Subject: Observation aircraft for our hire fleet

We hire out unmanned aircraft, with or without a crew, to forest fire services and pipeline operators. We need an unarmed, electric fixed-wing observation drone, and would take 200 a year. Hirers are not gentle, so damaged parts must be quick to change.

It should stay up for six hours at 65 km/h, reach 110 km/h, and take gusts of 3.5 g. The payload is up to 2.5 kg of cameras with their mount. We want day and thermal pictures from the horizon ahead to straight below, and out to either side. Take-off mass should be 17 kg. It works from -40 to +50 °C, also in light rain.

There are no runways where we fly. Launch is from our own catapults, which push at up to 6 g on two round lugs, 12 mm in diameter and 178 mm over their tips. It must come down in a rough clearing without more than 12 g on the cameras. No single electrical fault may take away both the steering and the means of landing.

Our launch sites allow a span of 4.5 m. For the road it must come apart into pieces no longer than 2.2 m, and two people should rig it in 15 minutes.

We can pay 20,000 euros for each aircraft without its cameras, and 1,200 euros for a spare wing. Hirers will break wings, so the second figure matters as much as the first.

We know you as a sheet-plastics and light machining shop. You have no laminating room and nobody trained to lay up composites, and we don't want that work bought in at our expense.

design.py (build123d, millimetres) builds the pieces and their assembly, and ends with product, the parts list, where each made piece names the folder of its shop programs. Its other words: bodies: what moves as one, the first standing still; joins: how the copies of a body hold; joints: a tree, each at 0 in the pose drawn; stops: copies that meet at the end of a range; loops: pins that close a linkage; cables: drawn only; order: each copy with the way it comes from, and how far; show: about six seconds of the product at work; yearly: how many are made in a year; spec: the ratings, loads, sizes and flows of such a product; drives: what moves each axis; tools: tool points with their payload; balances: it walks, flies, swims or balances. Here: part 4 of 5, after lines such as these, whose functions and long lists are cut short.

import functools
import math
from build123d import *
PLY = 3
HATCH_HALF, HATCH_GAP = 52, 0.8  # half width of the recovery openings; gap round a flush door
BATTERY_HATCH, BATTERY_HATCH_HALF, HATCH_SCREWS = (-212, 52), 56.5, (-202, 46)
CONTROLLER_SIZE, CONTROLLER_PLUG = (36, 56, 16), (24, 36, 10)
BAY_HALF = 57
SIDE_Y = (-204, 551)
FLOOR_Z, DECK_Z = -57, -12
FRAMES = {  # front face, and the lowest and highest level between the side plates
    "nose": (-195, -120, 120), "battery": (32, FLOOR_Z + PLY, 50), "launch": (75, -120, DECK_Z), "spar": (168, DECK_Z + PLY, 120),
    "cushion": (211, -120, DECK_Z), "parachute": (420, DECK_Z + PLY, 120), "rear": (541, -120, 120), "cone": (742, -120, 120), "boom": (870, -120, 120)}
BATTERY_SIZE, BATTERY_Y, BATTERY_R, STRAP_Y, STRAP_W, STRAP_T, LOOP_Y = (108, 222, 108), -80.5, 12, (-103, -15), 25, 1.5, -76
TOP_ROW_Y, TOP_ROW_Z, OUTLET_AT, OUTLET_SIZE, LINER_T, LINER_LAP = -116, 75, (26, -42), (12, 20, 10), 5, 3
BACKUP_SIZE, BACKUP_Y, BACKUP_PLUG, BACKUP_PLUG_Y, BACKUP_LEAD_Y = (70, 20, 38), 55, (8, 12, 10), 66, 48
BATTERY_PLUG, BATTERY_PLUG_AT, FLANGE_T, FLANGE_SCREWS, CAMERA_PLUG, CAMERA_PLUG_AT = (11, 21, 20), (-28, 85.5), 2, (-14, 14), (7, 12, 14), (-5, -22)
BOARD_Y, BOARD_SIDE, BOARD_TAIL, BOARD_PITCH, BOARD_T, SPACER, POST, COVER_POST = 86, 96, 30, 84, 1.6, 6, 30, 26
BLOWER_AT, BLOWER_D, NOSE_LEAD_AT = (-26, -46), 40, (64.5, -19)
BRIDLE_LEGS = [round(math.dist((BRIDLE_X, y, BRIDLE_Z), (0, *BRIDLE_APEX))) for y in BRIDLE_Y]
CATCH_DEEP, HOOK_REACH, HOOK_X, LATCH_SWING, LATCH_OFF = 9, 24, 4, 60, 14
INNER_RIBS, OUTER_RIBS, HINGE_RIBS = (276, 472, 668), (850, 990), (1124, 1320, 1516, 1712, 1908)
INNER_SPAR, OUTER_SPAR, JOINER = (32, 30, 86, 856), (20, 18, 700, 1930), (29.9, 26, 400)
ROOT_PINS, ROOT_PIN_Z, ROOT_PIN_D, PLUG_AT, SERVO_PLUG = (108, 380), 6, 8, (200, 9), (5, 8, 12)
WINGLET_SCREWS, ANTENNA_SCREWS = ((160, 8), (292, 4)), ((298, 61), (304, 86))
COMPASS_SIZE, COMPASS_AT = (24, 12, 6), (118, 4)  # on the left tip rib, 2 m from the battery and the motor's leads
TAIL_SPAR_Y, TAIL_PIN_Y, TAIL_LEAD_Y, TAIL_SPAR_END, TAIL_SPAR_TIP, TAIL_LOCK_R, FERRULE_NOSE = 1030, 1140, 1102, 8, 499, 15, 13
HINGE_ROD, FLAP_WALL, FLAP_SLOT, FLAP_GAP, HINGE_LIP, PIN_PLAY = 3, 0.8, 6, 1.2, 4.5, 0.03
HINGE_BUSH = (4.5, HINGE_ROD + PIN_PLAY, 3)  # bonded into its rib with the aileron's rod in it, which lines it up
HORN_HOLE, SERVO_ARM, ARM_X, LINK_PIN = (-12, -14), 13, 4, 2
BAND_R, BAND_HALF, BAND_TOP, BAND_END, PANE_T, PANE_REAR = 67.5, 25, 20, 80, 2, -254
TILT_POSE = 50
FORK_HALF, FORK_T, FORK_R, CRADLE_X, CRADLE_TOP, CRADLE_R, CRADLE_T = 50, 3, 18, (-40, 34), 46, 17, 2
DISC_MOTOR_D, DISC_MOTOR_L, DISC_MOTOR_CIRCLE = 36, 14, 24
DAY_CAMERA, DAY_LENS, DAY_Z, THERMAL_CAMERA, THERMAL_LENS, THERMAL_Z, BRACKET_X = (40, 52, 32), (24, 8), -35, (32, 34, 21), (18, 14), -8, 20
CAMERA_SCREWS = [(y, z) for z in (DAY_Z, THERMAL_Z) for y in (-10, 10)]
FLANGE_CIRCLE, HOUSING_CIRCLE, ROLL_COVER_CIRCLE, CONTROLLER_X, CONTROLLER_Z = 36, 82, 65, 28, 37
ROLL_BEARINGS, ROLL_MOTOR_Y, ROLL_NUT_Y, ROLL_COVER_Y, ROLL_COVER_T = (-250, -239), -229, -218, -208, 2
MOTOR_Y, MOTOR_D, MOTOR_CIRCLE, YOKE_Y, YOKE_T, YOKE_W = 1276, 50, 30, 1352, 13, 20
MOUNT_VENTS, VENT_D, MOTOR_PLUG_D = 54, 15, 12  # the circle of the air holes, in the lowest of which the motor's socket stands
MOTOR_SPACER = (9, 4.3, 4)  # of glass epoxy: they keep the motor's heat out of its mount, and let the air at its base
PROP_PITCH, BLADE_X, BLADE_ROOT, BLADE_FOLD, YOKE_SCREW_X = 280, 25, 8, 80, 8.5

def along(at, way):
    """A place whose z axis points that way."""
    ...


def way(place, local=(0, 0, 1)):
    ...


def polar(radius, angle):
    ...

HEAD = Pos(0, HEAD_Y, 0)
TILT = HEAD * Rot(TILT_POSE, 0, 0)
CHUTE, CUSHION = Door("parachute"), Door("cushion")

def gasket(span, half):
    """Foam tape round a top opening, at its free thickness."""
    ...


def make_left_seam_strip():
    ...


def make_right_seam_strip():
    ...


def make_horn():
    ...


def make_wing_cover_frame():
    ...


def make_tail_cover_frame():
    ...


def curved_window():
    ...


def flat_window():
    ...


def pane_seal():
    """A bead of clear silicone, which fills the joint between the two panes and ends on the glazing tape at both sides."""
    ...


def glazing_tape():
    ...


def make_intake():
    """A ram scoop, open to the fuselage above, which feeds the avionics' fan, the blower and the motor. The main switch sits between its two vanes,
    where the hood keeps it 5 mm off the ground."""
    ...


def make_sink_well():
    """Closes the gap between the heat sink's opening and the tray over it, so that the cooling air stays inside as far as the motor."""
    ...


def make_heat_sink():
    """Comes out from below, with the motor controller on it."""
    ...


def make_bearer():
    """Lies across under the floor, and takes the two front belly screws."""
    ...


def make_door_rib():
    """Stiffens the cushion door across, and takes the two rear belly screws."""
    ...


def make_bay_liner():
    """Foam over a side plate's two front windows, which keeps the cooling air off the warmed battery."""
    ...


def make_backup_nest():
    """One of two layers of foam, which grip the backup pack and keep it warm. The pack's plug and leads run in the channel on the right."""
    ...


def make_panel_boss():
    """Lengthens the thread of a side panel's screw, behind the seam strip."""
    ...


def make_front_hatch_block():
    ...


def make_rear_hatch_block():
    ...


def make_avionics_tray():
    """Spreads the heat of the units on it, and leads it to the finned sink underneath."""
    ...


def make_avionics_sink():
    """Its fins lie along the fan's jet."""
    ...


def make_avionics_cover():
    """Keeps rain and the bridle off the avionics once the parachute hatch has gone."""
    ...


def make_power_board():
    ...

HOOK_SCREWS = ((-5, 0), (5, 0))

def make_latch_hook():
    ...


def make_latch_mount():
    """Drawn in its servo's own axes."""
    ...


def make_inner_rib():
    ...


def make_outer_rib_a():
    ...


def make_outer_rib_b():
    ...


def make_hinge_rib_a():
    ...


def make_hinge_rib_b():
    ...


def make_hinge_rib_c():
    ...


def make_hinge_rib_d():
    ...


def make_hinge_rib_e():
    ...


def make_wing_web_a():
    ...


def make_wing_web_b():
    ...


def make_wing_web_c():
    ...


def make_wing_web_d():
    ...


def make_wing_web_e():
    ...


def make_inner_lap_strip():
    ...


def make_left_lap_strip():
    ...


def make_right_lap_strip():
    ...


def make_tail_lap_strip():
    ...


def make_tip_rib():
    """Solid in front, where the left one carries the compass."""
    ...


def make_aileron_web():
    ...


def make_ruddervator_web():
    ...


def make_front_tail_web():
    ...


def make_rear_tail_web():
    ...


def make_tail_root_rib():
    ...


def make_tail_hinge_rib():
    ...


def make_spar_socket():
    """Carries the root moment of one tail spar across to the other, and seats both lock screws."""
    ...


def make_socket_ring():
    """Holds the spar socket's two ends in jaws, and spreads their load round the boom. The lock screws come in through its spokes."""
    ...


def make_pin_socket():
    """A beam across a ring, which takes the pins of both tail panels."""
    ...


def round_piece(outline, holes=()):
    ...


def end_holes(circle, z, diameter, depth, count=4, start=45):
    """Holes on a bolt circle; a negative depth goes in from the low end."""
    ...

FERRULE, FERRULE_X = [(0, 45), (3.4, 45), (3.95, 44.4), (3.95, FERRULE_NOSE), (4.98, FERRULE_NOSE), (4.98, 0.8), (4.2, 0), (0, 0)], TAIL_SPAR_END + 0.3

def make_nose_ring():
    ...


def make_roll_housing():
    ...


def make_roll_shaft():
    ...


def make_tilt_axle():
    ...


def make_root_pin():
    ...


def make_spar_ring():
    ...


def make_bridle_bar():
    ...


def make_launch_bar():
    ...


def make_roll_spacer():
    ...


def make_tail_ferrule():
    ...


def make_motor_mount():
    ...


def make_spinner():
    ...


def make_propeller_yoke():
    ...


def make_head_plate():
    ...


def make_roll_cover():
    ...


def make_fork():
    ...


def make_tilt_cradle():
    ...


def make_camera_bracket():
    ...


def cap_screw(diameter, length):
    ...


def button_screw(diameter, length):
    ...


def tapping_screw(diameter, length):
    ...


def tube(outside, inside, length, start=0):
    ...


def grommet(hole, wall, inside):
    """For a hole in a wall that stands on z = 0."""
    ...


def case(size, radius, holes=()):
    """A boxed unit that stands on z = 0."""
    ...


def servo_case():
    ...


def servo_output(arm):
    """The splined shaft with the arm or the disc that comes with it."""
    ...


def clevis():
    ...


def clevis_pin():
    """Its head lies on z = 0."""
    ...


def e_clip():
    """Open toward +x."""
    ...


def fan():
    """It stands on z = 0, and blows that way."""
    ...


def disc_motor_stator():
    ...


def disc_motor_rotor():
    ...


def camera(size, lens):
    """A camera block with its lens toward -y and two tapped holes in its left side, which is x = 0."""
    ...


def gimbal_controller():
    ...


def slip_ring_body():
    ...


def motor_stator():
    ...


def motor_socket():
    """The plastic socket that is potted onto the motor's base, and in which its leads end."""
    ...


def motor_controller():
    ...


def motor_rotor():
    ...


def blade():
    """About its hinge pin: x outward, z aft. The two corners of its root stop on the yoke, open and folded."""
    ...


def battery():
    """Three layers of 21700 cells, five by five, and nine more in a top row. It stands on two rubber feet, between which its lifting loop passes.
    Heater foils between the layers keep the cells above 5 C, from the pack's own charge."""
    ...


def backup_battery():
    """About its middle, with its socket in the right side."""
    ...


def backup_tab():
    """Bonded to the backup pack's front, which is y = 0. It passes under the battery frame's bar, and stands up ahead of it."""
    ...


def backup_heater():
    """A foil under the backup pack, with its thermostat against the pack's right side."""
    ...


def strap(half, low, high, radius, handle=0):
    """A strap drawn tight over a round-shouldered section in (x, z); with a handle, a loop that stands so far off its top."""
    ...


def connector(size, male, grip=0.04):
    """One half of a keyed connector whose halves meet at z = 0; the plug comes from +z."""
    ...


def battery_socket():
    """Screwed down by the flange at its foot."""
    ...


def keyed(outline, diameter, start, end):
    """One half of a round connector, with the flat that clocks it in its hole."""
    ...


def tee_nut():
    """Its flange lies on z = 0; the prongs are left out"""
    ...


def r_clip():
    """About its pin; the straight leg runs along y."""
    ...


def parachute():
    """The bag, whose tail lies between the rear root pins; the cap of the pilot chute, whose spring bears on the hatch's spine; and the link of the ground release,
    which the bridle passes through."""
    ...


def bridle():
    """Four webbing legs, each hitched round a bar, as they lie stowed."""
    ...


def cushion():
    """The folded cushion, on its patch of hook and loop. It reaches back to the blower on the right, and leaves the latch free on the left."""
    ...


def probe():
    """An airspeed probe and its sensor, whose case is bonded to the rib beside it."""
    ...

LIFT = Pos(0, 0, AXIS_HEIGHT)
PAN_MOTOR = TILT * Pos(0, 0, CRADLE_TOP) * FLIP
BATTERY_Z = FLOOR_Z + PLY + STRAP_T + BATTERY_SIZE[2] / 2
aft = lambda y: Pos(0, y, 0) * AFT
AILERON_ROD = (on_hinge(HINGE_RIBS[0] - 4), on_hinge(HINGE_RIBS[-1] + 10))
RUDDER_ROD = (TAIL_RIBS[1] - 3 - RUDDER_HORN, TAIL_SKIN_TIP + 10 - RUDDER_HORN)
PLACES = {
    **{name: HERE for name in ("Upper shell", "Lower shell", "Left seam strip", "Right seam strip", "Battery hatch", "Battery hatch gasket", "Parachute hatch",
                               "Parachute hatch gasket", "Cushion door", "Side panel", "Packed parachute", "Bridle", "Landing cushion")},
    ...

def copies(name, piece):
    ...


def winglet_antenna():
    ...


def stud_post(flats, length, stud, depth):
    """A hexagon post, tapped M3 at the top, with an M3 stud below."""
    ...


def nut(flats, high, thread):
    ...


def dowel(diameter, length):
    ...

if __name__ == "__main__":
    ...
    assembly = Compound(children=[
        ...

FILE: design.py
        *copies("Inner rib", make_inner_rib()),  # Inner rib
        *copies("Outer rib A", make_outer_rib_a()),  # Outer rib A
        *copies("Outer rib B", make_outer_rib_b()),  # Outer rib B
        *copies("Hinge rib A", make_hinge_rib_a()),  # Hinge rib A
        *copies("Hinge rib B", make_hinge_rib_b()),  # Hinge rib B
        *copies("Hinge rib C", make_hinge_rib_c()),  # Hinge rib C
        *copies("Hinge rib D", make_hinge_rib_d()),  # Hinge rib D
        *copies("Hinge rib E", make_hinge_rib_e()),  # Hinge rib E
        *copies("Aileron web", make_aileron_web()),  # Aileron web
        *copies("Wing web A", make_wing_web_a()),  # Wing web A
        *copies("Wing web B", make_wing_web_b()),  # Wing web B
        *copies("Wing web C", make_wing_web_c()),  # Wing web C
        *copies("Wing web D", make_wing_web_d()),  # Wing web D
        *copies("Wing web E", make_wing_web_e()),  # Wing web E
        *copies("Inner lap strip", make_inner_lap_strip()),  # Inner lap strip
        *copies("Left lap strip", make_left_lap_strip()),  # Left lap strip
        *copies("Right lap strip", make_right_lap_strip()),  # Right lap strip
        *copies("Tail root rib", make_tail_root_rib()),  # Tail root rib
        *copies("Tail hinge rib", make_tail_hinge_rib()),  # Tail hinge rib
        *copies("Ruddervator web", make_ruddervator_web()),  # Ruddervator web
        *copies("Front tail web", make_front_tail_web()),  # Front tail web
        *copies("Rear tail web", make_rear_tail_web()),  # Rear tail web
        *copies("Tail lap strip", make_tail_lap_strip()),  # Tail lap strip
        *copies("Bearer", make_bearer()),  # Bearer
        *copies("Door rib", make_door_rib()),  # Door rib
        *copies("Left seam strip", make_left_seam_strip()),  # Left seam strip
        *copies("Right seam strip", make_right_seam_strip()),  # Right seam strip
        *copies("Panel boss", make_panel_boss()),  # Panel boss
        *copies("Tip rib", make_tip_rib()),  # Tip rib
        *copies("Avionics tray", make_avionics_tray()),  # Avionics tray
        *copies("Avionics cover", make_avionics_cover()),  # Avionics cover
        *copies("Intake", make_intake()),  # Intake
        *copies("Front hatch block", make_front_hatch_block()),  # Front hatch block
        *copies("Rear hatch block", make_rear_hatch_block()),  # Rear hatch block
        *copies("Latch mount", make_latch_mount()),  # Latch mount
        *copies("Wing cover frame", make_wing_cover_frame()),  # Wing cover frame
        *copies("Tail cover frame", make_tail_cover_frame()),  # Tail cover frame
        *copies("Horn", make_horn()),  # Horn
        *copies("Spar socket", make_spar_socket()),  # Spar socket
        *copies("Pin socket", make_pin_socket()),  # Pin socket
        *copies("Nose ring", make_nose_ring()),  # Nose ring
        *copies("Roll housing", make_roll_housing()),  # Roll housing
        *copies("Roll shaft", make_roll_shaft()),  # Roll shaft
        *copies("Tilt axle", make_tilt_axle()),  # Tilt axle
        *copies("Head plate", make_head_plate()),  # Head plate
        *copies("Bridle bar", make_bridle_bar()),  # Bridle bar
        *copies("Launch bar", make_launch_bar()),  # Launch bar
        *copies("Roll spacer", make_roll_spacer()),  # Roll spacer
        *copies("Tail ferrule", make_tail_ferrule()),  # Tail ferrule
        *copies("Root pin", make_root_pin()),  # Root pin
        *copies("Spar ring", make_spar_ring()),  # Spar ring
        *copies("Motor mount", make_motor_mount()),  # Motor mount
        *copies("Propeller yoke", make_propeller_yoke()),  # Propeller yoke
        *copies("Spinner", make_spinner()),  # Spinner
        *copies("Latch hook", make_latch_hook()),  # Latch hook
        *copies("Fork", make_fork()),  # Fork
        *copies("Tilt cradle", make_tilt_cradle()),  # Tilt cradle
        *copies("Camera bracket", make_camera_bracket()),  # Camera bracket
        *copies("Roll cover", make_roll_cover()),  # Roll cover
        *copies("Heat sink", make_heat_sink()),  # Heat sink
        *copies("Power board", make_power_board()),  # Power board
        *copies("Avionics sink", make_avionics_sink()),  # Avionics sink
        *copies("Socket ring", make_socket_ring()),  # Socket ring
        *copies("Sink well", make_sink_well()),  # Sink well
        *copies("Backup nest", make_backup_nest()),  # Backup nest
        *copies("Bay liner", make_bay_liner()),  # Bay liner
        *copies("Curved window", curved_window()),  # Curved window
        *copies("Flat window", flat_window()),  # Flat window
        *copies("Pane seal", pane_seal()),  # Pane seal
        *copies("Glazing tape", glazing_tape()),  # Glazing tape
        *copies("Battery hatch gasket", gasket(BATTERY_HATCH, BATTERY_HATCH_HALF)),  # Battery hatch gasket
        *copies("Parachute hatch gasket", gasket(CHUTE.opening, HATCH_HALF)),  # Parachute hatch gasket
        *copies("Seam screw", tapping_screw(2.2, 6.5)),  # Seam screw
        *copies("Panel screw", tapping_screw(2.2, 9.5)),  # Panel screw
        *copies("Belly screw", tapping_screw(2.9, 13)),  # Belly screw
        *copies("Door screw", tapping_screw(2.9, 9.5)),  # Door screw
        *copies("Hatch insert", tube(4, 3, 4, -4)),  # Hatch insert
        *copies("Hatch screw", button_screw(3, 8)),  # Hatch screw
        *copies("Joiner socket", tube(*INNER_SPAR[:2], 2 * (BAY_HALF + PLY + 4), -BAY_HALF - PLY - 4)),  # Joiner socket
        *copies("Wing joiner", tube(*JOINER[:2], 2 * JOINER[2], -JOINER[2])),  # Wing joiner
        *copies("Wing socket", keyed([(0, 0), (5, 0), (5, 8), (7, 8), (7, 19), (5.9, 19), (5.1, 17.5), (5.1, 9), (0, 9)], 10, 0, 8)),  # Wing socket
        *copies("Wing plug", keyed([(0, -24), (3.7, -24), (4.5, -23.2), (4.5, 0), (6, 0), (6, 14), (0, 14)], 12, 0, 14)),  # Wing plug
        *copies("Wing clip", r_clip()),  # Wing clip
        *copies("Tail lock screw", cap_screw(3, 10)),  # Tail lock screw
        *copies("Key switch", round_piece([(0, -14), (4, -14), (4, 0), (5.5, 0), (5.5, 7), (4, 9), (0, 9)])),  # Key switch
        *copies("Sink screw", button_screw(3, 8)),  # Sink screw
        *copies("Tee nut", tee_nut()),  # Tee nut
        *copies("Motor controller", motor_controller()),  # Motor controller
        *copies("Controller plug", connector(CONTROLLER_PLUG, True)),  # Controller plug
        *copies("Backup battery", backup_battery()),  # Backup battery
        *copies("Backup plug", connector(BACKUP_PLUG, True)),  # Backup plug
        *copies("Backup tab", backup_tab()),  # Backup tab
        *copies("Backup heater", backup_heater()),  # Backup heater
        *copies("Safety socket", round_piece([(0, -16), (7, -16), (7, 0), (9, 0), (9, 2), (6.5, 5), (4.5, 5), (4.5, -4), (0, -4)])),  # Safety socket
        *copies("Safety plug", round_piece([(0, -4), (4.5, -4), (4.5, 22), (3, 24), (0, 24)])),  # Safety plug
        *copies("Status lamp", round_piece([(0, -8), (4, -8), (4, 0), (5, 0), (5, 2), (3.5, 5), (0, 6)])),  # Status lamp
        *copies("Battery", battery()),  # Battery
        *copies("Battery loop", strap(BATTERY_SIZE[0] / 2, -BATTERY_SIZE[2] / 2, TOP_ROW_Z, BATTERY_R, 11)),  # Battery loop
        *copies("Battery strap", strap(BATTERY_SIZE[0] / 2, FLOOR_Z, BATTERY_Z + TOP_ROW_Z, BATTERY_R)),  # Battery strap
        *copies("Battery socket", battery_socket()),  # Battery socket
        *copies("Battery socket screw", button_screw(3, 8)),  # Battery socket screw
        *copies("Battery plug", connector(BATTERY_PLUG, True)),  # Battery plug
        *copies("Camera socket", connector(CAMERA_PLUG, False)),  # Camera socket
        *copies("Camera plug", connector(CAMERA_PLUG, True)),  # Camera plug
        *copies("Tail socket", round_piece([(0, -14), (3.95, -14), (3.95, 0.12), (5.5, 0.12), (5.5, 1.1), (3.2, 1.1), (2.75, 0), (2.75, -8), (0, -8)])),  # Tail socket
        *copies("Tail plug", keyed([(0, -10), (1.7, -10), (2.25, -9.4), (2.25, 0), (3, 0), (3, 12), (0, 12)], 6, 0, 12)),  # Tail plug
        *copies("Board spacer", stud_post(5.5, SPACER, 4, 5)),  # Board spacer
        *copies("Board rest", tube(6, 0, SPACER)),  # Board rest
        *copies("Damper post", stud_post(7, POST, 6, 6)),  # Damper post
        *copies("Cover post", stud_post(5.5, COVER_POST, 6, 6)),  # Cover post
        *copies("Avionics screw", button_screw(3, 6)),  # Avionics screw
        *copies("Autopilot", case((44, 38, 22), 4)),  # Autopilot
        *copies("Satellite receiver", case((28, 28, 14), 5)),  # Satellite receiver
        *copies("Radio", case((34, 40, 14), 2)),  # Radio
        *copies("Video computer", case((36, 40, 18), 2)),  # Video computer
        *copies("Fan", fan()),  # Fan
        *copies("Fan screw", button_screw(3, 16)),  # Fan screw
        *copies("Fan nut", nut(5.5, 2.4, 3)),  # Fan nut
        *copies("Blower", round_piece([(0, -36), (17, -36), (17, -42), (BLOWER_D / 2, -42), (BLOWER_D / 2, 0), (17, 0), (17, PLY), (15, PLY), (15, -6), (0, -6)])),  # Blower
        *copies("Packed parachute", parachute()),  # Packed parachute
        *copies("Bridle", bridle()),  # Bridle
        *copies("Landing cushion", cushion()),  # Landing cushion
        *copies("Catch pin", dowel(3, 12)),  # Catch pin
        *copies("Latch servo", servo_case()),  # Latch servo
        *copies("Latch servo disc", servo_output(False)),  # Latch servo disc
        *copies("Latch servo screw", tapping_screw(2.2, 6.5)),  # Latch servo screw
        *copies("Hook screw", cap_screw(2, 6)),  # Hook screw
        *copies("Winglet screw", tapping_screw(2.9, 9.5)),  # Winglet screw
        *copies("Winglet antenna", winglet_antenna()),  # Winglet antenna
        *copies("Antenna screw", button_screw(2.5, 6)),  # Antenna screw
        *copies("Inner spar", tube(*INNER_SPAR[:2], INNER_SPAR[3] - INNER_SPAR[2])),  # Inner spar
        *copies("Outer spar", tube(*OUTER_SPAR[:2], OUTER_SPAR[3] - OUTER_SPAR[2])),  # Outer spar
        *copies("Aileron rod", tube(HINGE_ROD, 0, AILERON_ROD[1] - AILERON_ROD[0])),  # Aileron rod
        *copies("Hinge bush", tube(*HINGE_BUSH, -HINGE_BUSH[2] / 2)),  # Hinge bush
        *copies("Wing cover screw", tapping_screw(2.2, 6.5)),  # Wing cover screw
        *copies("Airspeed probe", probe()),  # Airspeed probe
        *copies("Compass", case(COMPASS_SIZE, 2)),  # Compass
        *copies("Navigation light", round_piece([(0, -8), (9.8, -8), (9.8, 0), (13, 0), (12, 2.5), (7, 5), (0, 6)])),  # Navigation light
        *copies("Tail spar", tube(10, 8, TAIL_SPAR_TIP - FERRULE_X - FERRULE_NOSE)),  # Tail spar
        *copies("Tail pin", tube(4, 0, 70)),  # Tail pin
        *copies("Ruddervator rod", tube(HINGE_ROD, 0, RUDDER_ROD[1] - RUDDER_ROD[0])),  # Ruddervator rod
        *copies("Tail cover screw", tapping_screw(2.2, 6.5)),  # Tail cover screw
        *copies("Servo", servo_case()),  # Servo
        *copies("Servo arm", servo_output(True)),  # Servo arm
        *copies("Servo screw", tapping_screw(2.2, 6.5)),  # Servo screw
        *copies("Servo socket", connector(SERVO_PLUG, False)),  # Servo socket
        *copies("Servo plug", connector(SERVO_PLUG, True)),  # Servo plug
        *copies("Clevis", clevis()),  # Clevis
        *copies("Clevis pin", clevis_pin()),  # Clevis pin
        *copies("Clevis clip", e_clip()),  # Clevis clip
        *copies("Pushrod nut", nut(5.5, 2.4, 3)),  # Pushrod nut
        *copies("Cover grommet", grommet(4, ROLL_COVER_T, 2.2)),  # Cover grommet
        *copies("Fork grommet", grommet(7, FORK_T, 4)),  # Fork grommet
        *copies("Aileron pushrod", tube(3, 0, 65, -65)),  # Aileron pushrod
        *copies("Ruddervator pushrod", tube(3, 0, 40, -40)),  # Ruddervator pushrod
        *copies("Nose screw", button_screw(3, 6)),  # Nose screw
        *copies("Housing screw, thread lock", cap_screw(4, 8)),  # Housing screw, thread lock
        *copies("Roll bearing outer", tube(37, 29.4, 7)),  # Roll bearing outer
        *copies("Roll bearing inner", tube(28.8, 25, 7)),  # Roll bearing inner
        *copies("Roll stator", tube(59.95, 34, 10)),  # Roll stator
        *copies("Roll rotor", round_piece([(12.52, -3), (14.2, -3), (14.2, 0), (16.6, 0), (16.6, 11), (12.52, 11)])),  # Roll rotor
        *copies("Roll nut", round_piece([(12.5, 0), (16, 0), (19, 2), (19, 7), (12.5, 7)])),  # Roll nut
        *copies("Roll encoder head", tube(44, 26, 1.3, -1.3)),  # Roll encoder head
        *copies("Roll encoder ring", tube(38, 28, 1.2, -3)),  # Roll encoder ring
        *copies("Slip ring body", slip_ring_body()),  # Slip ring body
        *copies("Slip ring rotor", tube(5, 0, 21.9, -32)),  # Slip ring rotor
        *copies("Roll cover screw", button_screw(2.5, 6)),  # Roll cover screw
        *copies("Slip ring screw", cap_screw(2, 4)),  # Slip ring screw
        *copies("Head screw", button_screw(2.5, 8)),  # Head screw
        *copies("Fork screw", cap_screw(3, 12)),  # Fork screw
        *copies("Gimbal controller", gimbal_controller()),  # Gimbal controller
        *copies("Gimbal controller screw", cap_screw(2.5, 10)),  # Gimbal controller screw
        *copies("Gimbal stator", disc_motor_stator()),  # Gimbal stator
        *copies("Gimbal rotor", disc_motor_rotor()),  # Gimbal rotor
        *copies("Tilt stator screw", button_screw(2.5, 6)),  # Tilt stator screw
        *copies("Gimbal screw", button_screw(2.5, 5)),  # Gimbal screw
        *copies("Day camera", camera(DAY_CAMERA, DAY_LENS)),  # Day camera
        *copies("Thermal camera", camera(THERMAL_CAMERA, THERMAL_LENS)),  # Thermal camera
        *copies("Tilt bearing inner", tube(10.6, 8, 5)),  # Tilt bearing inner
        *copies("Tilt bearing outer", tube(16, 11.2, 5)),  # Tilt bearing outer
        *copies("Axle nut", nut(10, 3, 6)),  # Axle nut
        *copies("Mount screw", button_screw(2.5, 6)),  # Mount screw
        *copies("Motor stator", motor_stator()),  # Motor stator
        *copies("Motor socket", motor_socket()),  # Motor socket
        *copies("Motor spacer", tube(*MOTOR_SPACER)),  # Motor spacer
        *copies("Motor screw", cap_screw(4, 12)),  # Motor screw
        *copies("Motor plug", round_piece([(0, -8), (4.5, -8), (MOTOR_PLUG_D / 2 - 0.98, -7.4), (MOTOR_PLUG_D / 2 - 0.98, 0), (MOTOR_PLUG_D / 2, 0), (MOTOR_PLUG_D / 2, 20), (0, 20)])),  # Motor plug
        *copies("Motor rotor", motor_rotor()),  # Motor rotor
        *copies("Yoke screw", cap_screw(3, 20)),  # Yoke screw
        *copies("Propeller blade", blade()),  # Propeller blade
        *copies("Blade pin", dowel(4, YOKE_W)),  # Blade pin
    ])


# The product

SKIN, BIRCH, BLACK, ANODISED = "#aab3bc plastic", "plywood", "black plastic", "black anodised"
MADE = {  # material and finish: pieces
    ("ASA", SKIN): ["Upper shell", "Lower shell", "Battery hatch", "Parachute hatch", "Cushion door", "Side panel", "Left upper wing skin",
        "Left lower wing skin", "Right upper wing skin", "Right lower wing skin", "Left upper tail skin", "Left lower tail skin",
        "Right upper tail skin", "Right lower tail skin", "Aileron", "Ruddervator", "Winglet", "Tail tip", "Left servo cover", "Right servo cover",
        "Plug cover", "Left tail cover", "Right tail cover", "Intake"],
    ("resin", "#aab3bc paint"): ["Head shell"],
    ("plywood", BIRCH): ["Side plate", "Nose frame", "Battery frame", "Launch frame", "Spar frame", "Cushion frame", "Parachute frame", "Rear frame",
        "Cone frame", "Boom frame", "Hatch bridge", "Floor", "Deck", "Controller tray", "Anchor pad"],
    ("ASA", BLACK): ["Bearer", "Door rib", "Left seam strip", "Right seam strip", "Panel boss", "Parachute spine", "Cushion spine", "Root rib", "Inner rib",
        "Outer rib A", "Outer rib B", "Hinge rib A", "Hinge rib B", "Hinge rib C", "Hinge rib D", "Hinge rib E", "Tip rib", "Tail root rib", "Tail hinge rib",
        "Inner lap strip", "Left lap strip", "Right lap strip", "Tail lap strip", "Avionics cover", "Sink well", "Socket ring", "Pin socket"],
    # Rigid closed-cell core sheet
    ("foam", "#d9d2b4 plastic"): ["Wing web A", "Wing web B", "Wing web C", "Wing web D", "Wing web E", "Aileron web", "Ruddervator web", "Front tail web",
        "Rear tail web"],
    # Soft closed-cell polyethylene
    ("foam", "#3a3d40 rubber"): ["Backup nest", "Bay liner"],
    ("PETG", BLACK): ["Front hatch block", "Rear hatch block", "Latch mount", "Wing cover frame", "Tail cover frame", "Horn"],
    ("aluminium 6061-T6", ANODISED): ["Nose ring", "Roll housing", "Roll shaft", "Roll spacer", "Tilt axle", "Head plate", "Bridle bar", "Launch bar",
        "Root pin", "Motor mount", "Propeller yoke", "Spinner", "Spar socket"],
    ("aluminium 7075-T6", ANODISED): ["Tail ferrule"],
    ("phenolic laminate", "#6b4226 plastic"): ["Spar ring"],
    ("stainless steel 420", "stainless steel"): ["Latch hook"],
    ("aluminium 5052-H32", ANODISED): ["Fork", "Tilt cradle", "Camera bracket", "Roll cover", "Avionics tray"],
    ("aluminium 6063-T6", ANODISED): ["Heat sink", "Avionics sink"],
    ("FR4", "green"): ["Power board"],
}
# Machine screws and nuts are fitted with thread lock; those that pass through plastics have a nylon patch instead
STANDARD = {
    "TAPPING 2.2x9.5": ["Panel screw"], "TAPPING 2.2x6.5": ["Seam screw", "Latch servo screw", "Wing cover screw", "Tail cover screw", "Servo screw"],
    "TAPPING 2.9x13": ["Belly screw"], "TAPPING 2.9x9.5": ["Winglet screw", "Door screw"], "INSERT M3x4": ["Hatch insert"],
    "ISO7380 M2.5x5": ["Gimbal screw"], "ISO7380 M2.5x6": ["Antenna screw", "Roll cover screw", "Tilt stator screw", "Mount screw"], "ISO7380 M2.5x8": ["Head screw"],
    "ISO7380 M3x6": ["Avionics screw", "Nose screw"], "ISO7380 M3x8": ["Hatch screw", "Sink screw", "Battery socket screw"], "ISO7380 M3x16": ["Fan screw"],
    "ISO4762 M2x4": ["Slip ring screw"], "ISO4762 M2x6": ["Hook screw"], "ISO4762 M2.5x10": ["Gimbal controller screw"], "ISO4762 M3x12": ["Fork screw"],
    "ISO4762 M3x10": ["Tail lock screw"], "ISO4762 M3x20": ["Yoke screw"], "ISO4762 M4x8": ["Housing screw, thread lock"], "ISO4762 M4x12": ["Motor screw"],
    "ISO4032 M3": ["Pushrod nut", "Fan nut"], "ISO4035 M6": ["Axle nut"], "DIN6799 1.5": ["Clevis clip"],
    "ISO2338 3x12": ["Catch pin"], "ISO2338 4x20": ["Blade pin"], "ROD M3x65": ["Aileron pushrod"], "ROD M3x40": ["Ruddervator pushrod"],
    "BEARING 6805": ["Roll bearing outer", "Roll bearing inner"], "BEARING 688": ["Tilt bearing outer", "Tilt bearing inner"]}
PITCH = {2: 0.4, 2.5: 0.45, 3: 0.5, 4: 0.7, 6: 1, 8: 1.25, 25: 1.5}


def thread(diameter, start, end, male=False):
    return {"male": male, "d": diameter, "pitch": PITCH[diameter], "from": list(start), "to": list(end)}


def tapped(holes):
    return [thread(d, tuple(place.position), tuple((place * Pos(0, 0, -depth)).position)) for place, d, depth in holes]


def unit(name, grams, finish=BLACK, material="ABS", threads=()):
    return {"bought": name, "grams": grams, "finish": finish, "material": material, **({"threads": list(threads)} if threads else {})}


def carbon(name, grams):
    return unit(f"carbon fibre {name}", grams, "#202224 plastic", "carbon fibre")


def post_threads(length, stud, depth):
    return [thread(3, (0, 0, 0), (0, 0, -stud), True), thread(3, (0, 0, length), (0, 0, length - depth))]


SERVO = "digital wing servo 15 mm, 7.4 V, 1.2 N m, metal gears 300:1, magnetic encoder"
DISC_MOTOR = "gimbal motor 3614, 12 V, 0.12 N m, hollow shaft, with bearings and magnetic encoder"
ROLL_MOTOR = "frameless torque motor 60 x 10, 12 V, 0.35 N m"
MOTOR = "brushless outrunner motor 5050, 44 V, 1300 W, 170 rpm/V, with bearings, Hall sensors, thermistor and a keyed socket"
PARACHUTE = ("parachute 10 m2 with spring pilot chute, lines, bag, ground release and quick link, and a bridle of four 15 mm webbing straps, "
             "4 kN, front {} and rear {} mm").format(*BRIDLE_LEGS)
GASKET = "self-adhesive soft EPDM foam tape 4 x 2"
CAMERA_THREADS = tapped([(along((0, y, 0), (1, 0, 0)), 2.5, 4) for y, _ in CAMERA_SCREWS[:2]])
UNITS = {
    "Curved window": unit("curved multispectral window 48 x 70 x 2, its inner face ground afocal", 21, "#0c0d0e plastic", "glass"),
    "Flat window": unit("flat multispectral window 48 x 87 x 2", 34, "#0f4a52 plastic", "glass"),
    "Pane seal": unit("bead of clear neutral-cure silicone sealant", 0.1, "#0c0d0e rubber", "silicone"),
    "Glazing tape": unit("elastic double-sided glazing tape of acrylic foam, 1 mm", 0.6, "black rubber", "foam"),
    "Battery hatch gasket": unit(GASKET, 1, "black rubber", "foam"), "Parachute hatch gasket": unit(GASKET, 1.2, "black rubber", "foam"),
    "Joiner socket": carbon("tube 32 x 30 x 128", 19), "Wing joiner": carbon("tube 29.9 x 26 x 800", 212),
    "Inner spar": carbon("tube 32 x 30 x 770", 116), "Outer spar": carbon("tube 20 x 18 x 1230", 114), "Tail spar": carbon("tube 10 x 8 x 478", 21),
    "Tail pin": carbon("rod 4 x 70", 1.4), "Aileron rod": carbon("rod 3 x 802", 9), "Ruddervator rod": carbon("rod 3 x 421", 5),
    "Propeller blade": carbon("folding propeller blade 17.5 x 11, pusher", 20),
    "Wing clip": {**unit("R-clip 1.6 for an 8 mm pin", 1.2, "stainless steel", "stainless spring steel 301"), "flexible": True},
    "Hinge bush": unit("polymer plain bearing 3 x 4.5 x 3", 0.04, "#50555a plastic", "PA6"),
    "Tee nut": unit("tee nut M3", 0.5, "stainless steel", "stainless steel 304", [thread(3, (0, 0, -2.8), (0, 0, 0.8))]),
    "Cover grommet": unit("grommet EPDM for a 4 mm hole", 0.05, "black rubber", "rubber EPDM"), "Fork grommet": unit("grommet EPDM for a 7 mm hole", 0.2, "black rubber", "rubber EPDM"),
    # The contacts of the wing and tail sockets float by 0.5 mm, so that the pins and not the plugs locate the panels
    "Wing socket": unit("float-mount keyed socket, six pins 5 A and one coaxial", 6), "Wing plug": unit("keyed plug, six pins 5 A and one coaxial", 5),
    "Tail socket": unit("float-mount keyed three-pin socket, 3 A", 1.2), "Tail plug": unit("keyed three-pin plug, 3 A", 1),
    "Servo socket": unit("latching three-pin socket, 3 A", 0.5), "Servo plug": unit("latching three-pin plug, 3 A", 0.5),
    "Camera socket": unit("keyed eight-pin socket, 3 A a pin", 1.4), "Camera plug": unit("keyed eight-pin plug, 3 A a pin", 1.6),
    "Motor plug": unit("keyed plug, three poles 35 A and six for sensors", 5), "Controller plug": unit("sealed keyed plug, five poles 45 A and eight for signals", 12),
    "Battery socket": unit("keyed two-pole connector 45 A, fixed half with flange", 8, "#e0c020 plastic", "PA6"), "Battery plug": unit("keyed two-pole connector 45 A, free half", 8, "#e0c020 plastic", "PA6"),
    "Key switch": unit("sealed key switch 8 mm, one pole, 30 V 0.5 A", 5, "#b02830 plastic"), "Status lamp": unit("LED lamp 8 mm, 12 V 20 mA", 2, "#801828 plastic"),
    "Safety socket": unit("safety plug socket, 60 V 40 A", 12, "#f08030 plastic"), "Safety plug": unit("shorting plug, 60 V 40 A", 5),
    "Motor controller": unit("potted brushless motor controller IP67, 52 V 45 A, with brake", 75),
    "Battery": unit("lithium-ion battery 12S7P of 5.8 Ah cells, 43.2 V 40.6 Ah, 1750 Wh, with protection, 50 A fuse, thermistor, "
                    "and 40 W heater foils with thermostat and thermal fuse", 6290, "#2a4f8a plastic"),
    "Backup battery": unit("lithium-ion backup pack 2S, 7.2 V 2.5 Ah, with protection, balancer and thermistor", 100, "#2a4f8a plastic"),
    "Backup plug": unit("latching keyed plug, two poles 10 A and one for the thermistor", 2), "Backup tab": unit("pull tab of 20 mm webbing", 0.6, "#e06020 fabric", "fabric"),
    "Backup heater": unit("self-adhesive heater foil 12 V 3 W, with 10 C thermostat and thermal fuse", 3, "#c07820 plastic", "PET"),
    "Battery loop": unit("lifting strap of 25 mm webbing, sewn to a loop", 9, "#e06020 fabric", "fabric"),
    "Battery strap": unit("hook and loop strap 25 mm", 10, "black fabric", "fabric"),
    "Board spacer": unit("hexagon spacer M3 x 6", 1.4, "brass", "brass", post_threads(SPACER, 4, 5)), "Board rest": unit("self-adhesive board support 6 x 6", 0.2, BLACK, "PA6"),
    "Damper post": unit("vibration damper post M3 x 30, with metal ends", 4, BLACK, "PA6", post_threads(POST, 6, 6)),
    "Cover post": unit("nylon hexagon spacer M3 x 26", 0.8, BLACK, "PA6", post_threads(COVER_POST, 6, 6)),
    "Autopilot": unit("autopilot with inertial sensors, barometer and CAN bus, 5 V 2.5 W", 75, "#d8d8d8 plastic"),
    "Compass": unit("three-axis compass for the CAN bus, 5 V 0.15 W", 4), "Fan": unit("ball-bearing fan 40 x 40 x 10, 12 V 1 W, 4 l/s, with thermostat", 16),
    "Satellite receiver": unit("satellite receiver with patch antenna, 5 V 0.4 W", 25), "Radio": unit("telemetry and video radio, 6 to 9 V, 6 W", 45),
    "Video computer": unit("video encoder and recorder, 12 V 5 W", 50), "Winglet antenna": unit(
        "strip antenna with M2.5 inserts", 5, SKIN, "ABS", tapped([(Pos(y, z, 1.5), 2.5, 3) for y, z in ANTENNA_SCREWS])),
    "Airspeed probe": unit("airspeed probe with pressure sensor, for the CAN bus, 5 V", 14, "#c8505a plastic"), "Navigation light": unit("LED navigation light, 7.4 V 1 W", 6, "#c4ccd2 plastic", "PC"),
    "Blower": unit("ducted blower 40 mm, 7.4 V 10 W, with non-return flap", 55),
    "Packed parachute": unit(PARACHUTE, 740, "#e06020 fabric", "fabric"), "Bridle": unit(PARACHUTE, 30, "black fabric", "fabric"),
    "Landing cushion": unit("landing cushion of coated nylon, 700 x 300 when full, 250 mm stroke, with blow-off vents", 300, "#50555a fabric", "fabric"),
    "Servo": unit(SERVO, 36), "Servo arm": unit(SERVO, 4, ANODISED, "aluminium"), "Latch servo": unit(SERVO + ", with disc", 36),
    "Latch servo disc": unit(SERVO + ", with disc", 4, ANODISED, "aluminium", [thread(2, (ARM_X, 0, z), (0.5, 0, z)) for z, _ in HOOK_SCREWS]),
    "Clevis": unit("clevis M3", 1.1, ANODISED, "aluminium", [thread(3, (0, 20, 0), (0, 10, 0))]),
    "Clevis pin": unit("headed clevis pin 2 x 7.3, grooved for a clip", 0.24, "stainless steel", "stainless steel 303"),
    "Motor spacer": unit("insulating spacer of glass epoxy, 9 x 4.3 x 4", 0.4, "#b8c090 plastic", "FR4"),
    "Roll stator": unit(ROLL_MOTOR, 115, "copper", "steel"), "Roll rotor": unit(ROLL_MOTOR, 32, "steel", "steel"),
    "Roll nut": unit("locknut KM5, M25 x 1.5", 28, "steel", "steel", [thread(25, (0, 0, 0), (0, 0, 7))]),
    "Roll encoder head": unit("magnetic ring encoder 38 mm", 3, "green", "FR4"), "Roll encoder ring": unit("magnetic ring encoder 38 mm", 4, "steel", "steel"),
    "Slip ring body": unit("capsule slip ring 12.5 mm, 18 ways, 2 A a way", 9), "Slip ring rotor": unit("capsule slip ring 12.5 mm, 18 ways, 2 A a way", 2),
    "Gimbal controller": unit("three-axis gimbal controller with gyro, 12 V 3 A", 22, "green", "FR4",
                              tapped([(along((side * CONTROLLER_X, 0, 0), (0, 0, -1)), 2.5, 6) for side in (1, -1)])),
    "Gimbal stator": unit(DISC_MOTOR, 34, ANODISED, "aluminium", tapped(end_holes(DISC_MOTOR_CIRCLE, 0, 2.5, -3.8))),
    "Gimbal rotor": unit(DISC_MOTOR, 24, ANODISED, "aluminium", tapped(end_holes(DISC_MOTOR_CIRCLE, DISC_MOTOR_L, 2.5, 3.6))),
    "Day camera": unit("camera block 1920 x 1080, 10x zoom, 12 V 3 W", 170, BLACK, "aluminium", CAMERA_THREADS),
    "Thermal camera": unit("thermal camera 640 x 512, 5 V 1 W", 70, BLACK, "aluminium", CAMERA_THREADS),
    "Motor stator": unit(MOTOR, 187, ANODISED, "aluminium", tapped(end_holes(MOTOR_CIRCLE, 0, 4, -7))), "Motor socket": unit(MOTOR, 3),

    "Motor rotor": unit(MOTOR, 140, ANODISED, "aluminium", [*tapped(end_holes(2 * YOKE_SCREW_X, YOKE_Y - MOTOR_Y, 3, 8, 2, 0)), thread(
        8, (0, 0, YOKE_Y - MOTOR_Y + YOKE_T + 14), (0, 0, YOKE_Y - MOTOR_Y + YOKE_T), True)]),
}
PIECES = {
    **{name: {"folder": name.lower().replace(" ", "_"), "material": material, "finish": finish} for (material, finish), names in MADE.items() for name in names},
    **{name: {"bought": size, "finish": "blackened steel" if "screw" in name else "stainless steel"} for size, names in STANDARD.items() for name in names}, **UNITS}
PIECES["Hatch insert"]["finish"], PIECES["Clevis clip"]["flexible"] = "brass", True


def each(*names):
    """Every copy of these pieces."""
    return [f"{name}-{k + 1}" for name in names for k in range(len(PLACES[name]))]


def share(name, part, parts=2):
    """One side's copies of a piece (0 left, 1 right), or one of several equal shares."""
    count = len(PLACES[name]) // parts
    return each(name)[part * count:(part + 1) * count]


def place_of(copy):
    name, _, number = copy.rpartition("-")
    return PLACES[name][int(number) - 1]


def spot(place):
    return tuple((LIFT * place).position)


SIDES = ("Left", "Right")
LINKAGES = [("left aileron", "Aileron-1", "Aileron pushrod-1", "Aileron rod-1"), ("left ruddervator", "Ruddervator-1", "Ruddervator pushrod-1", "Ruddervator rod-1"),
            ("right aileron", "Aileron-2", "Aileron pushrod-2", "Aileron rod-2"), ("right ruddervator", "Ruddervator-2", "Ruddervator pushrod-2", "Ruddervator rod-2")]
HATCHES = [("parachute", CHUTE, "Parachute hatch-1", "Parachute spine-1", "Spar frame-1"), ("cushion", CUSHION, "Cushion door-1", "Cushion spine-1", "Cushion frame-1")]
WING_RIBS = ["Root rib", "Inner rib", "Outer rib A", "Outer rib B", *(f"Hinge rib {letter}" for letter in "ABCDE")]
WEBS, TAIL_FOAM = [f"Wing web {letter}" for letter in "ABCDE"], ["Front tail web", "Rear tail web", "Ruddervator web"]
EARED = each(*(f"{name.title()} frame" for name, (y, _, _) in FRAMES.items() if y < SIDE_Y[1]))
DECK_NUTS, TRAY_NUTS, BRIDGE_NUTS = (each("Tee nut")[k:k + 4] for k in (0, 4, 8))
SHELLS, STRIPS = each("Upper shell", "Lower shell"), each("Left seam strip", "Right seam strip")

BODIES = {
    "airframe": [],
    "head": [*each("Roll shaft", "Roll bearing inner", "Roll spacer", "Roll rotor", "Roll nut", "Roll encoder ring", "Slip ring rotor", "Head plate", "Head screw", "Head shell",
                   "Glazing tape", "Curved window", "Flat window", "Pane seal", "Fork", "Fork grommet", "Fork screw", "Gimbal controller", "Gimbal controller screw", "Tilt stator screw", "Tilt bearing outer"), "Gimbal stator-1"],
    "cradle": [*each("Tilt cradle", "Tilt axle", "Tilt bearing inner", "Axle nut"), "Gimbal rotor-1", "Gimbal stator-2", *share("Gimbal screw", 0)],
    "cameras": [*each("Camera bracket", "Day camera", "Thermal camera"), "Gimbal rotor-2", *share("Gimbal screw", 1)],
    "propeller": each("Motor rotor", "Propeller yoke", "Spinner", "Yoke screw", "Blade pin"),
    "blade 1": ["Propeller blade-1"], "blade 2": ["Propeller blade-2"]}
JOINTS = [
    {"name": "camera roll", "type": "hinge", "on": "airframe", "moves": "head", "at": spot(aft(ROLL_BEARINGS[0] + 9)), "axis": [0, -1, 0]},
    # The day camera's whole lens is clear of the window's brow from 2 degrees down, the thermal camera's from 22; at the top of the range they are parked behind the shell
    {"name": "camera tilt", "type": "hinge", "on": "head", "moves": "cradle", "at": spot(HEAD), "axis": [1, 0, 0], "range": [-20 - TILT_POSE, 100 - TILT_POSE]},
    {"name": "camera pan", "type": "hinge", "on": "cradle", "moves": "cameras", "at": spot(PAN_MOTOR * Pos(0, 0, 7)), "axis": way(TILT), "range": [-8, 8]},
    {"name": "propeller", "type": "hinge", "on": "airframe", "moves": "propeller", "at": spot(aft(MOTOR_Y + 25)), "axis": [0, 1, 0]}]
DRIVES = [
    {"joint": "camera roll", "by": ["Roll stator-1", "Roll rotor-1"], "rated": 0.35, "peak": 0.8, "speed": 120, "brake": False},
    {"joint": "camera tilt", "by": ["Gimbal stator-1", "Gimbal rotor-1"], "rated": 0.12, "peak": 0.25, "speed": 120, "brake": False},
    {"joint": "camera pan", "by": ["Gimbal stator-2", "Gimbal rotor-2"], "rated": 0.12, "peak": 0.25, "speed": 60, "brake": False},
    {"joint": "propeller", "by": ["Motor stator-1", "Motor rotor-1"], "rated": 1.3, "peak": 1.8, "speed": 42000, "brake": False}]
LOOPS, STOPS = [], []
for k, place in enumerate(PLACES["Propeller blade"], 1):
    JOINTS.append({"name": f"blade {k} fold", "type": "hinge", "on": "propeller", "moves": f"blade {k}", "at": spot(place), "axis": way(place, (0, -1, 0)),
                   "range": [0, BLADE_FOLD], "holds_by": "load"})
    STOPS += [{"joint": f"blade {k} fold", "at": end, "between": [f"Propeller blade-{k}", "Propeller yoke-1"]} for end in (0, BLADE_FOLD)]
for k, (name, surface, rod, hinge_rod) in enumerate(LINKAGES):
    front, rear = (place_of(copy) for copy in share("Clevis", k, 4))
    axis = way(front, (1, 0, 0))
    least, mean = (1.5, 1.9) if "aileron" in name else (1.05, 1.5)  # the linkage's ratio over its range
    BODIES.update({name: [surface, hinge_rod, f"Horn-{k + 1}"], f"{name} arm": [f"Servo arm-{k + 1}"], f"{name} pushrod": [rod, f"Pushrod nut-{k + 1}", *(copy for piece in ("Clevis", "Clevis pin", "Clevis clip") for copy in share(piece, k, 4))]})
    JOINTS += [
        {"name": name, "type": "hinge", "on": "airframe", "moves": name, "at": spot(place_of(surface)), "axis": axis, "range": [-15, 20] if "aileron" in name else [-22, 22]},
        {"name": f"{name} servo", "type": "hinge", "on": "airframe", "moves": f"{name} arm", "at": spot(PLACES["Servo arm"][k]), "axis": axis},
        {"name": f"{name} pushrod", "type": "hinge", "on": f"{name} arm", "moves": f"{name} pushrod", "at": spot(front), "axis": axis}]
    LOOPS.append({"between": [f"{name} pushrod", name], "at": spot(rear), "axis": axis})
    DRIVES.append({"joint": name, "by": [f"Servo-{k + 1}", f"Servo arm-{k + 1}"], "rated": 1.2 * least, "peak": 1.6 * least, "speed": round(400 / mean), "brake": False})
for k, (name, door, lid, blade_copy, latch_frame) in enumerate(HATCHES, 1):
    BODIES.update({f"{name} hatch": [lid, blade_copy, f"Catch pin-{k}"], f"{name} latch": [f"Latch servo disc-{k}", f"Latch hook-{k}", *share("Hook screw", k - 1)]})
    JOINTS += [
        {"name": f"{name} latch", "type": "hinge", "on": "airframe", "moves": f"{name} latch", "at": spot(door.servo), "axis": way(door.place, (-1, 0, 0)), "range": [0, LATCH_SWING]},
        {"name": f"{name} hatch", "type": "slide", "on": "airframe", "moves": f"{name} hatch", "at": spot(door.place * Pos(0, door.heel, door.slot)), "axis": door.away,
         "range": [0, door.travel], "comes_out": True, "after": {f"{name} latch": LATCH_SWING}, "holds_by": "load" if door.side > 0 else [f"Latch hook-{k}", f"Catch pin-{k}"], "lifted": door.side < 0}]
    DRIVES.append({"joint": f"{name} latch", "by": [f"Latch servo-{k}", f"Latch servo disc-{k}"], "rated": 1.2, "peak": 1.6, "speed": 400, "brake": False})
    STOPS.append({"joint": f"{name} hatch", "at": 0, "between": [blade_copy if door.side > 0 else lid, latch_frame]})
BODIES["cushion hatch"] += each("Door rib", "Door screw")


def joined(how, first, others):
    return [[a, b, how] for a in ([first] if isinstance(first, str) else first) for b in ([others] if isinstance(others, str) else others)]


# ASA moves 5 mm a metre more than plywood and carbon between the shop and -40 C. So what is bonded along a skin is ASA or foam; the shells are bonded only
# to the two middle frames of the plywood box, each spar only at its root and each hinge rod only at the horn; the other frames and ribs bear on them and slide
JOINS = [
    *joined("glue", each("Side plate"), [*EARED, *each("Floor", "Deck", "Hatch bridge", "Joiner socket", "Launch bar", "Bridle bar")]),
    *(join for k in (0, 1) for join in joined("glue", share("Side plate", k), share("Anchor pad", k))),
    *(join for k, bar in enumerate(each("Bridle bar")) for join in joined("glue", bar, each("Anchor pad")[k::2])),
    *joined("glue", "Deck-1", each("Battery frame", "Launch frame", "Spar frame", "Cushion frame", "Parachute frame", "Rear frame")),
    *joined("glue", "Floor-1", "Bearer-1"), *joined("glue", "Controller tray-1", "Cone frame-1"),
    *joined("glue", SHELLS, [*STRIPS, *each("Spar frame", "Cushion frame", "Cone frame", "Boom frame", "Socket ring", "Pin socket")]), ["Socket ring-1", "Spar socket-1", "glue"],
    *joined("glue", "Right seam strip-1", each("Panel boss")), *joined("glue", "Lower shell-1", each("Intake", "Sink well")),
    *joined("glue", "Upper shell-1", each("Tail socket", "Battery hatch gasket", "Parachute hatch gasket")),
    *joined("glue", "Roll cover-1", "Camera socket-1"), *([a, b, "glue"] for a, b in zip(each("Side plate"), each("Bay liner"))),
    *joined("glue", each("Backup nest"), each("Floor", "Backup heater")), ["Backup nest-1", "Launch frame-1", "glue"], ["Backup nest-2", "Battery frame-1", "glue"],
    # The backup pack is pushed into a foam pocket that is smaller than it, and the main battery shuts it in
    *joined("press", each("Backup nest"), "Backup battery-1"), ["Backup battery-1", "Backup tab-1", "glue"], *joined("glue", "Deck-1", each("Board rest")),
    # Each of these is held by its own panel nut
    ["Lower shell-1", "Safety socket-1", "glue"], ["Upper shell-1", "Status lamp-1", "glue"], ["Intake-1", "Key switch-1", "glue"], ["Upper shell-1", "Key switch-2", "glue"],
    # Plugs are held by their contacts' springs and latches, and come out by hand
    *([a, b, "press"] for name in ("Safety", "Battery", "Camera", "Servo", "Motor") for a, b in zip(each(f"{name} socket"), each(f"{name} plug"))),
    ["Backup battery-1", "Backup plug-1", "press"], ["Motor controller-1", "Controller plug-1", "press"], ["Motor stator-1", "Motor socket-1", "glue"],
    *joined("glue", "Front hatch block-1", "Nose frame-1"), *joined("glue", "Rear hatch block-1", "Hatch bridge-1"),
    # The knurled inserts are pressed in hot
    *joined("press", "Hatch insert-1", "Front hatch block-1"), *joined("press", "Hatch insert-2", "Rear hatch block-1"),
    *joined("press", "Deck-1", DECK_NUTS), *joined("press", "Controller tray-1", TRAY_NUTS), *joined("press", "Hatch bridge-1", BRIDGE_NUTS),
    # The controller, the avionics and their sink sit on heat-conducting tape, and the cushion on bonded hook and loop
    *joined("glue", "Motor controller-1", "Heat sink-1"), *joined("glue", "Landing cushion-1", each("Deck", "Cushion frame")),
    *joined("glue", "Avionics tray-1", each("Autopilot", "Satellite receiver", "Radio", "Video computer", "Avionics sink")), *joined("glue", "Blower-1", "Cushion frame-1"),
    *joined("tie", "Bridle-1", each("Bridle bar")), *([a, b, "clamp"] for a, b in zip(each("Wing clip", "Clevis clip"), each("Root pin", "Clevis pin"))),
    *joined("tie", each("Battery strap"), each("Battery", "Floor")), *joined("tie", "Battery loop-1", "Battery-1"),
    *joined("glue", "Roll housing-1", each("Roll stator", "Roll bearing outer")), *joined("press", "Roll shaft-1", each("Roll bearing inner")),
    *joined("glue", "Roll shaft-1", each("Roll rotor", "Slip ring rotor")), *joined("glue", "Roll encoder ring-1", "Roll nut-1"), *joined("glue", "Roll encoder head-1", "Roll cover-1"),
    *joined("glue", "Glazing tape-1", each("Head shell", "Curved window", "Flat window")), *joined("press", "Tilt bearing outer-1", "Fork-1"), *joined("press", "Tilt bearing inner-1", "Tilt axle-1"),
    *joined("glue", "Pane seal-1", each("Curved window", "Flat window")), ["Compass-1", "Tip rib-1", "glue"],
    *joined("press", "Propeller yoke-1", each("Blade pin")), *joined("glue", "Airspeed probe-1", "Inner rib-1"), *joined("glue", "Navigation light-1", "Left lower wing skin-1"),
    *joined("glue", "Door rib-1", each("Cushion door", "Cushion spine"))]
for k, (name, _, lid, blade_copy, latch_frame) in enumerate(HATCHES, 1):
    JOINS += [*joined("glue", blade_copy, [lid, f"Catch pin-{k}"]), [f"Latch mount-{k}", latch_frame, "glue"]]
for k, (_, surface, _, hinge_rod) in enumerate(LINKAGES):
    JOINS += joined("glue", surface, [f"Horn-{k + 1}", hinge_rod])
for k, side in enumerate(SIDES):
    own = lambda *names: [copy for name in names for copy in share(name, k)]
    ribs, skins, tail_skins = own(*WING_RIBS), *([f"{side} {face} {panel} skin-1" for face in ("upper", "lower")] for panel in ("wing", "tail"))
    JOINS += [
        [*skins, "glue"], *joined("glue", skins, [*ribs, *own("Tip rib", "Aileron web", *WEBS, "Inner lap strip"), f"{side} lap strip-1"]),
        *([rib, bush, "glue"] for rib, bush in zip(ribs[-len(HINGE_RIBS):], own("Hinge bush"))),
        *joined("glue", own("Wing cover frame"), [skins[1], own("Servo socket")[0]]),
        *joined("glue", own("Inner spar"), own("Root rib", "Spar ring")), *joined("glue", own("Outer spar"), own("Spar ring")[1:]),
        *joined("glue", own("Root rib"), own("Root pin", "Wing plug")), *joined("glue", own("Wing socket"), own("Side plate")),
        [*tail_skins, "glue"], *joined("glue", tail_skins, own("Tail root rib", "Tail hinge rib", *TAIL_FOAM, "Tail lap strip")),
        *joined("glue", own("Tail cover frame"), [tail_skins[1], own("Servo socket")[1]]),
        *joined("glue", own("Tail spar", "Tail pin"), own("Tail root rib")), *joined("glue", own("Tail spar"), own("Tail ferrule")),
        *joined("glue", own("Tail plug"), own("Tail root rib")[0]), *joined("glue", own("Tail tip"), own("Tail hinge rib")[1])]

LEFT, RIGHT, FORE, BACK, ABOVE, BELOW = (1, 0, 0), (-1, 0, 0), (0, -1, 0), (0, 1, 0), (0, 0, 1), (0, 0, -1)


def put(what, direction=None, travel=40):
    """One step for each copy or group, from a direction."""
    return [{"put": [copy], **({"from": list(direction), "travel": travel} if direction else {})} for copy in ([what] if isinstance(what, str) else what)]


def drive(what, travel=20, sign=1):
    """Screws, pins and plugs go in along their own axes."""
    return [step for copy in what for step in put(copy, way(place_of(copy), (0, 0, sign)), travel)]


def group(name, steps, direction, travel):
    return [{"group": name, "steps": steps}, *put(f"@{name}", direction, travel)]


def together(what, direction=None, travel=30):
    return [{**put(what[0], direction, travel)[0], "put": what}]


def linkage_steps(k, cover, screws):
    name, _, rod, _ = LINKAGES[k]
    clevises, up = share("Clevis", k, 4), way(place_of(cover))
    down, run = tuple(-v for v in up), way(place_of(clevises[0]), (0, 1, 0))
    return [*group(f"{name} servo", [*put(cover), *together([f"Servo-{k + 1}", f"Servo arm-{k + 1}"], up), *drive(share("Servo screw", k, 4))], down, 40), *drive(screws),
            *put(f"Horn-{k + 1}", down, 20), *group(f"{name} link", [*put(rod), *put(clevises[0], [-v for v in run], 20), *put([f"Pushrod nut-{k + 1}", clevises[1]], run, 20)], down, 20),
            *drive(share("Clevis pin", k, 4), 9, -1), *(step for clip in share("Clevis clip", k, 4) for step in put(clip, way(place_of(clip), (-1, 0, 0)), 5))]


def servo_plug(k, down):
    """It comes in through its cover's opening."""
    return {"put": [f"Servo plug-{k + 1}"], "path": [list(way(PLACES["Servo plug"][k], (0, 0, 8))), [25 * v for v in down]]}


def wing_steps(k):
    side, out = SIDES[k], (LEFT, RIGHT)[k]
    own = lambda *names: [copy for name in names for copy in share(name, k)]
    rings, ribs, aileron = own("Spar ring"), own(*WING_RIBS), PLACES["Horn"][2 * k]
    down = way(aileron, (0, 0, -1))
    return [*put(own("Inner spar")), *put(rings[0], out, 480), *group(f"{side} outer spar", [*put(own("Outer spar")), *put(rings[:0:-1], [-v for v in out], 170)], out, 170),
            *put(ribs[0], [-v for v in out], 20), *put(own("Root pin", "Wing plug"), out, 60), *put(ribs[1], out, 1700), *put(each("Airspeed probe")[k:], out, 20), *put(ribs[2:], out, 1500),
            *drive(own("Hinge bush"), 10), *put(own("Inner lap strip"), FORE, 50), *put(f"{side} lower wing skin-1", BELOW, 50), *put(f"{side} lap strip-1", ABOVE, 40),
            *put([*own(*WEBS, "Aileron web", "Wing cover frame"), own("Servo socket")[0]], ABOVE, 60), *put(own("Aileron"), BACK, 90),
            *put(own("Aileron rod"), way(place_of(own("Aileron rod")[0])), 900), *put(own("Tip rib"), ABOVE, 40), *put(each("Compass")[k:], RIGHT, 10), *put(f"{side} upper wing skin-1", ABOVE, 50),
            *linkage_steps(2 * k, f"{side} servo cover-1", own("Wing cover screw")[:4]), servo_plug(2 * k, down), *put(own("Plug cover"), down, 10), *drive(own("Wing cover screw")[4:]),
            *put(each("Navigation light")[k:], down, 15), *put(own("Winglet"), out, 10),
            *drive(own("Winglet screw")), *put(own("Winglet antenna"), [-v for v in out], 10), *drive(own("Antenna screw"))]


def tail_steps(k):
    side = SIDES[k]
    own = lambda *names: [copy for name in names for copy in share(name, k)]
    out, up = way(PLACES["Tail spar"][k]), way(PLACES[f"{side} upper tail skin"][0])
    down = [-v for v in up]
    return [*put(own("Tail spar")), *put(own("Tail root rib", "Tail hinge rib"), out, 470), *put(own("Tail ferrule", "Tail pin", "Tail plug"), [-v for v in out], 80),
            *put(f"{side} lower tail skin-1", down, 30), *put([*own("Tail lap strip", *TAIL_FOAM, "Tail cover frame"), own("Servo socket")[1]], up, 30),
            *put(f"{side} upper tail skin-1", up, 30), *put(own("Tail tip"), out, 12), *put(own("Ruddervator"), BACK, 60), *put(own("Ruddervator rod"), out, 440),
            servo_plug(2 * k + 1, down), *linkage_steps(2 * k + 1, f"{side} tail cover-1", own("Tail cover screw"))]


def latch_steps(k):
    return group(f"{HATCHES[k - 1][0]} latch", [*put(f"Latch mount-{k}"), *together([f"Latch servo-{k}", f"Latch servo disc-{k}"], way(HATCHES[k - 1][1].servo)),
                                                *drive(share("Latch servo screw", k - 1)), *put(f"Latch hook-{k}", RIGHT, 10), *drive(share("Hook screw", k - 1))], LEFT, 130)


def hatch_steps(k, *more):
    """A hatch is put on with its latch open."""
    name, door, lid, blade_copy, _ = HATCHES[k - 1]
    aside, fit = group(f"{name} hatch", [*put(lid), *more, *put(blade_copy, way(door.place, BELOW), 30), *put(f"Catch pin-{k}", LEFT, 20)], door.away, 60)
    return [aside, {**fit, "aside": {copy: list(way(door.place, (0, 10, 0))) for copy in BODIES[f"{name} latch"]}}]


GIMBAL_SCREWS = [share("Gimbal screw", k, 4) for k in range(4)]
HEAD_STEPS = [
    *put("Roll shaft-1"), *put("Head plate-1", FORE, 20), *group("fork", [*put("Fork-1"), *put("Fork grommet-1", BACK, 10)], FORE, 20),
    *drive(each("Fork screw")), *put("Gimbal controller-1", FORE, 20), *drive(each("Gimbal controller screw")),
    *group("tilt cradle", [*put("Tilt cradle-1"), *together(["Gimbal stator-1", "Gimbal rotor-1"], LEFT), *drive(GIMBAL_SCREWS[0], 12)], FORE, 80), *drive(each("Tilt stator screw")),
    *put("Tilt axle-1", RIGHT, 25), *drive(each("Axle nut"), 10), *together(each("Tilt bearing outer", "Tilt bearing inner"), RIGHT, 10),
    *group("cameras", [*put("Camera bracket-1"), *together(["Gimbal stator-2", "Gimbal rotor-2"], way(TILT)), *drive(GIMBAL_SCREWS[2]),
                       *put(each("Day camera", "Thermal camera"), RIGHT, 50), *drive(GIMBAL_SCREWS[3])], way(TILT, FORE), 70), *drive(GIMBAL_SCREWS[1]),
    *group("head shell", [*put("Head shell-1"), *put("Glazing tape-1", (0, *polar(1, 180 + BAND_END - 20)), 10), *put("Curved window-1", (0, *polar(1, 180 + (BAND_TOP + BAND_END) / 2)), 10), *put("Flat window-1", BELOW, 10),
                          {"put": ["Pane seal-1"], "in_place": "poured"}], FORE, 160), *drive(each("Head screw")),
    *together(["Roll bearing outer-1", "Roll bearing inner-1"], BACK, 50), *put(each("Roll spacer", "Roll housing"), BACK, 50),
    *together(["Roll bearing outer-2", "Roll bearing inner-2"], BACK, 40),
    *together(each("Roll stator", "Roll rotor"), BACK), *put(each("Roll nut", "Roll encoder ring"), BACK, 20),
    *group("roll cover", [*put("Roll cover-1"), *put(each("Cover grommet", "Roll encoder head"), FORE, 10), *put("Camera socket-1", BACK, 10)], BACK, 10), *drive(each("Roll cover screw")),
    *together(each("Slip ring body", "Slip ring rotor"), BACK, 40), *drive(each("Slip ring screw")), *put("Nose ring-1", BACK, 50), *drive(each("Housing screw, thread lock"))]
DECK_STEPS = [
    *put("Deck-1"), *drive(DECK_NUTS, 10), *put(each("Launch frame", "Cushion frame"), BELOW, 60), *put(each("Spar frame", "Parachute frame"), ABOVE, 60),
    *put("Fan-1", BACK, 10), *drive(each("Fan screw")), *drive(each("Fan nut"), 10), *put(each("Board spacer", "Board rest", "Power board", "Damper post"), ABOVE, 10),
    *group("tray", [*put("Avionics tray-1"), *put("Avionics sink-1", BELOW, 10)], ABOVE, 20), *put(each("Cover post"), ABOVE, 10),
    *put(each("Autopilot", "Satellite receiver", "Radio", "Video computer", "Avionics cover"), ABOVE, 10), *drive(each("Avionics screw")),
    *put("Blower-1", BACK, 8), *latch_steps(1), *latch_steps(2)]
# The loom is laid, and its plugs crimped on, before the upper shell is bonded; after that every unit comes out through a hatch, the belly or an end of the fuselage
ORDER = [
    *put("Side plate-2"), *put(share("Anchor pad", 1), LEFT, 20), *put("Bay liner-2", RIGHT, 10), *put(each("Nose frame", "Battery frame", "Rear frame"), LEFT, 160),
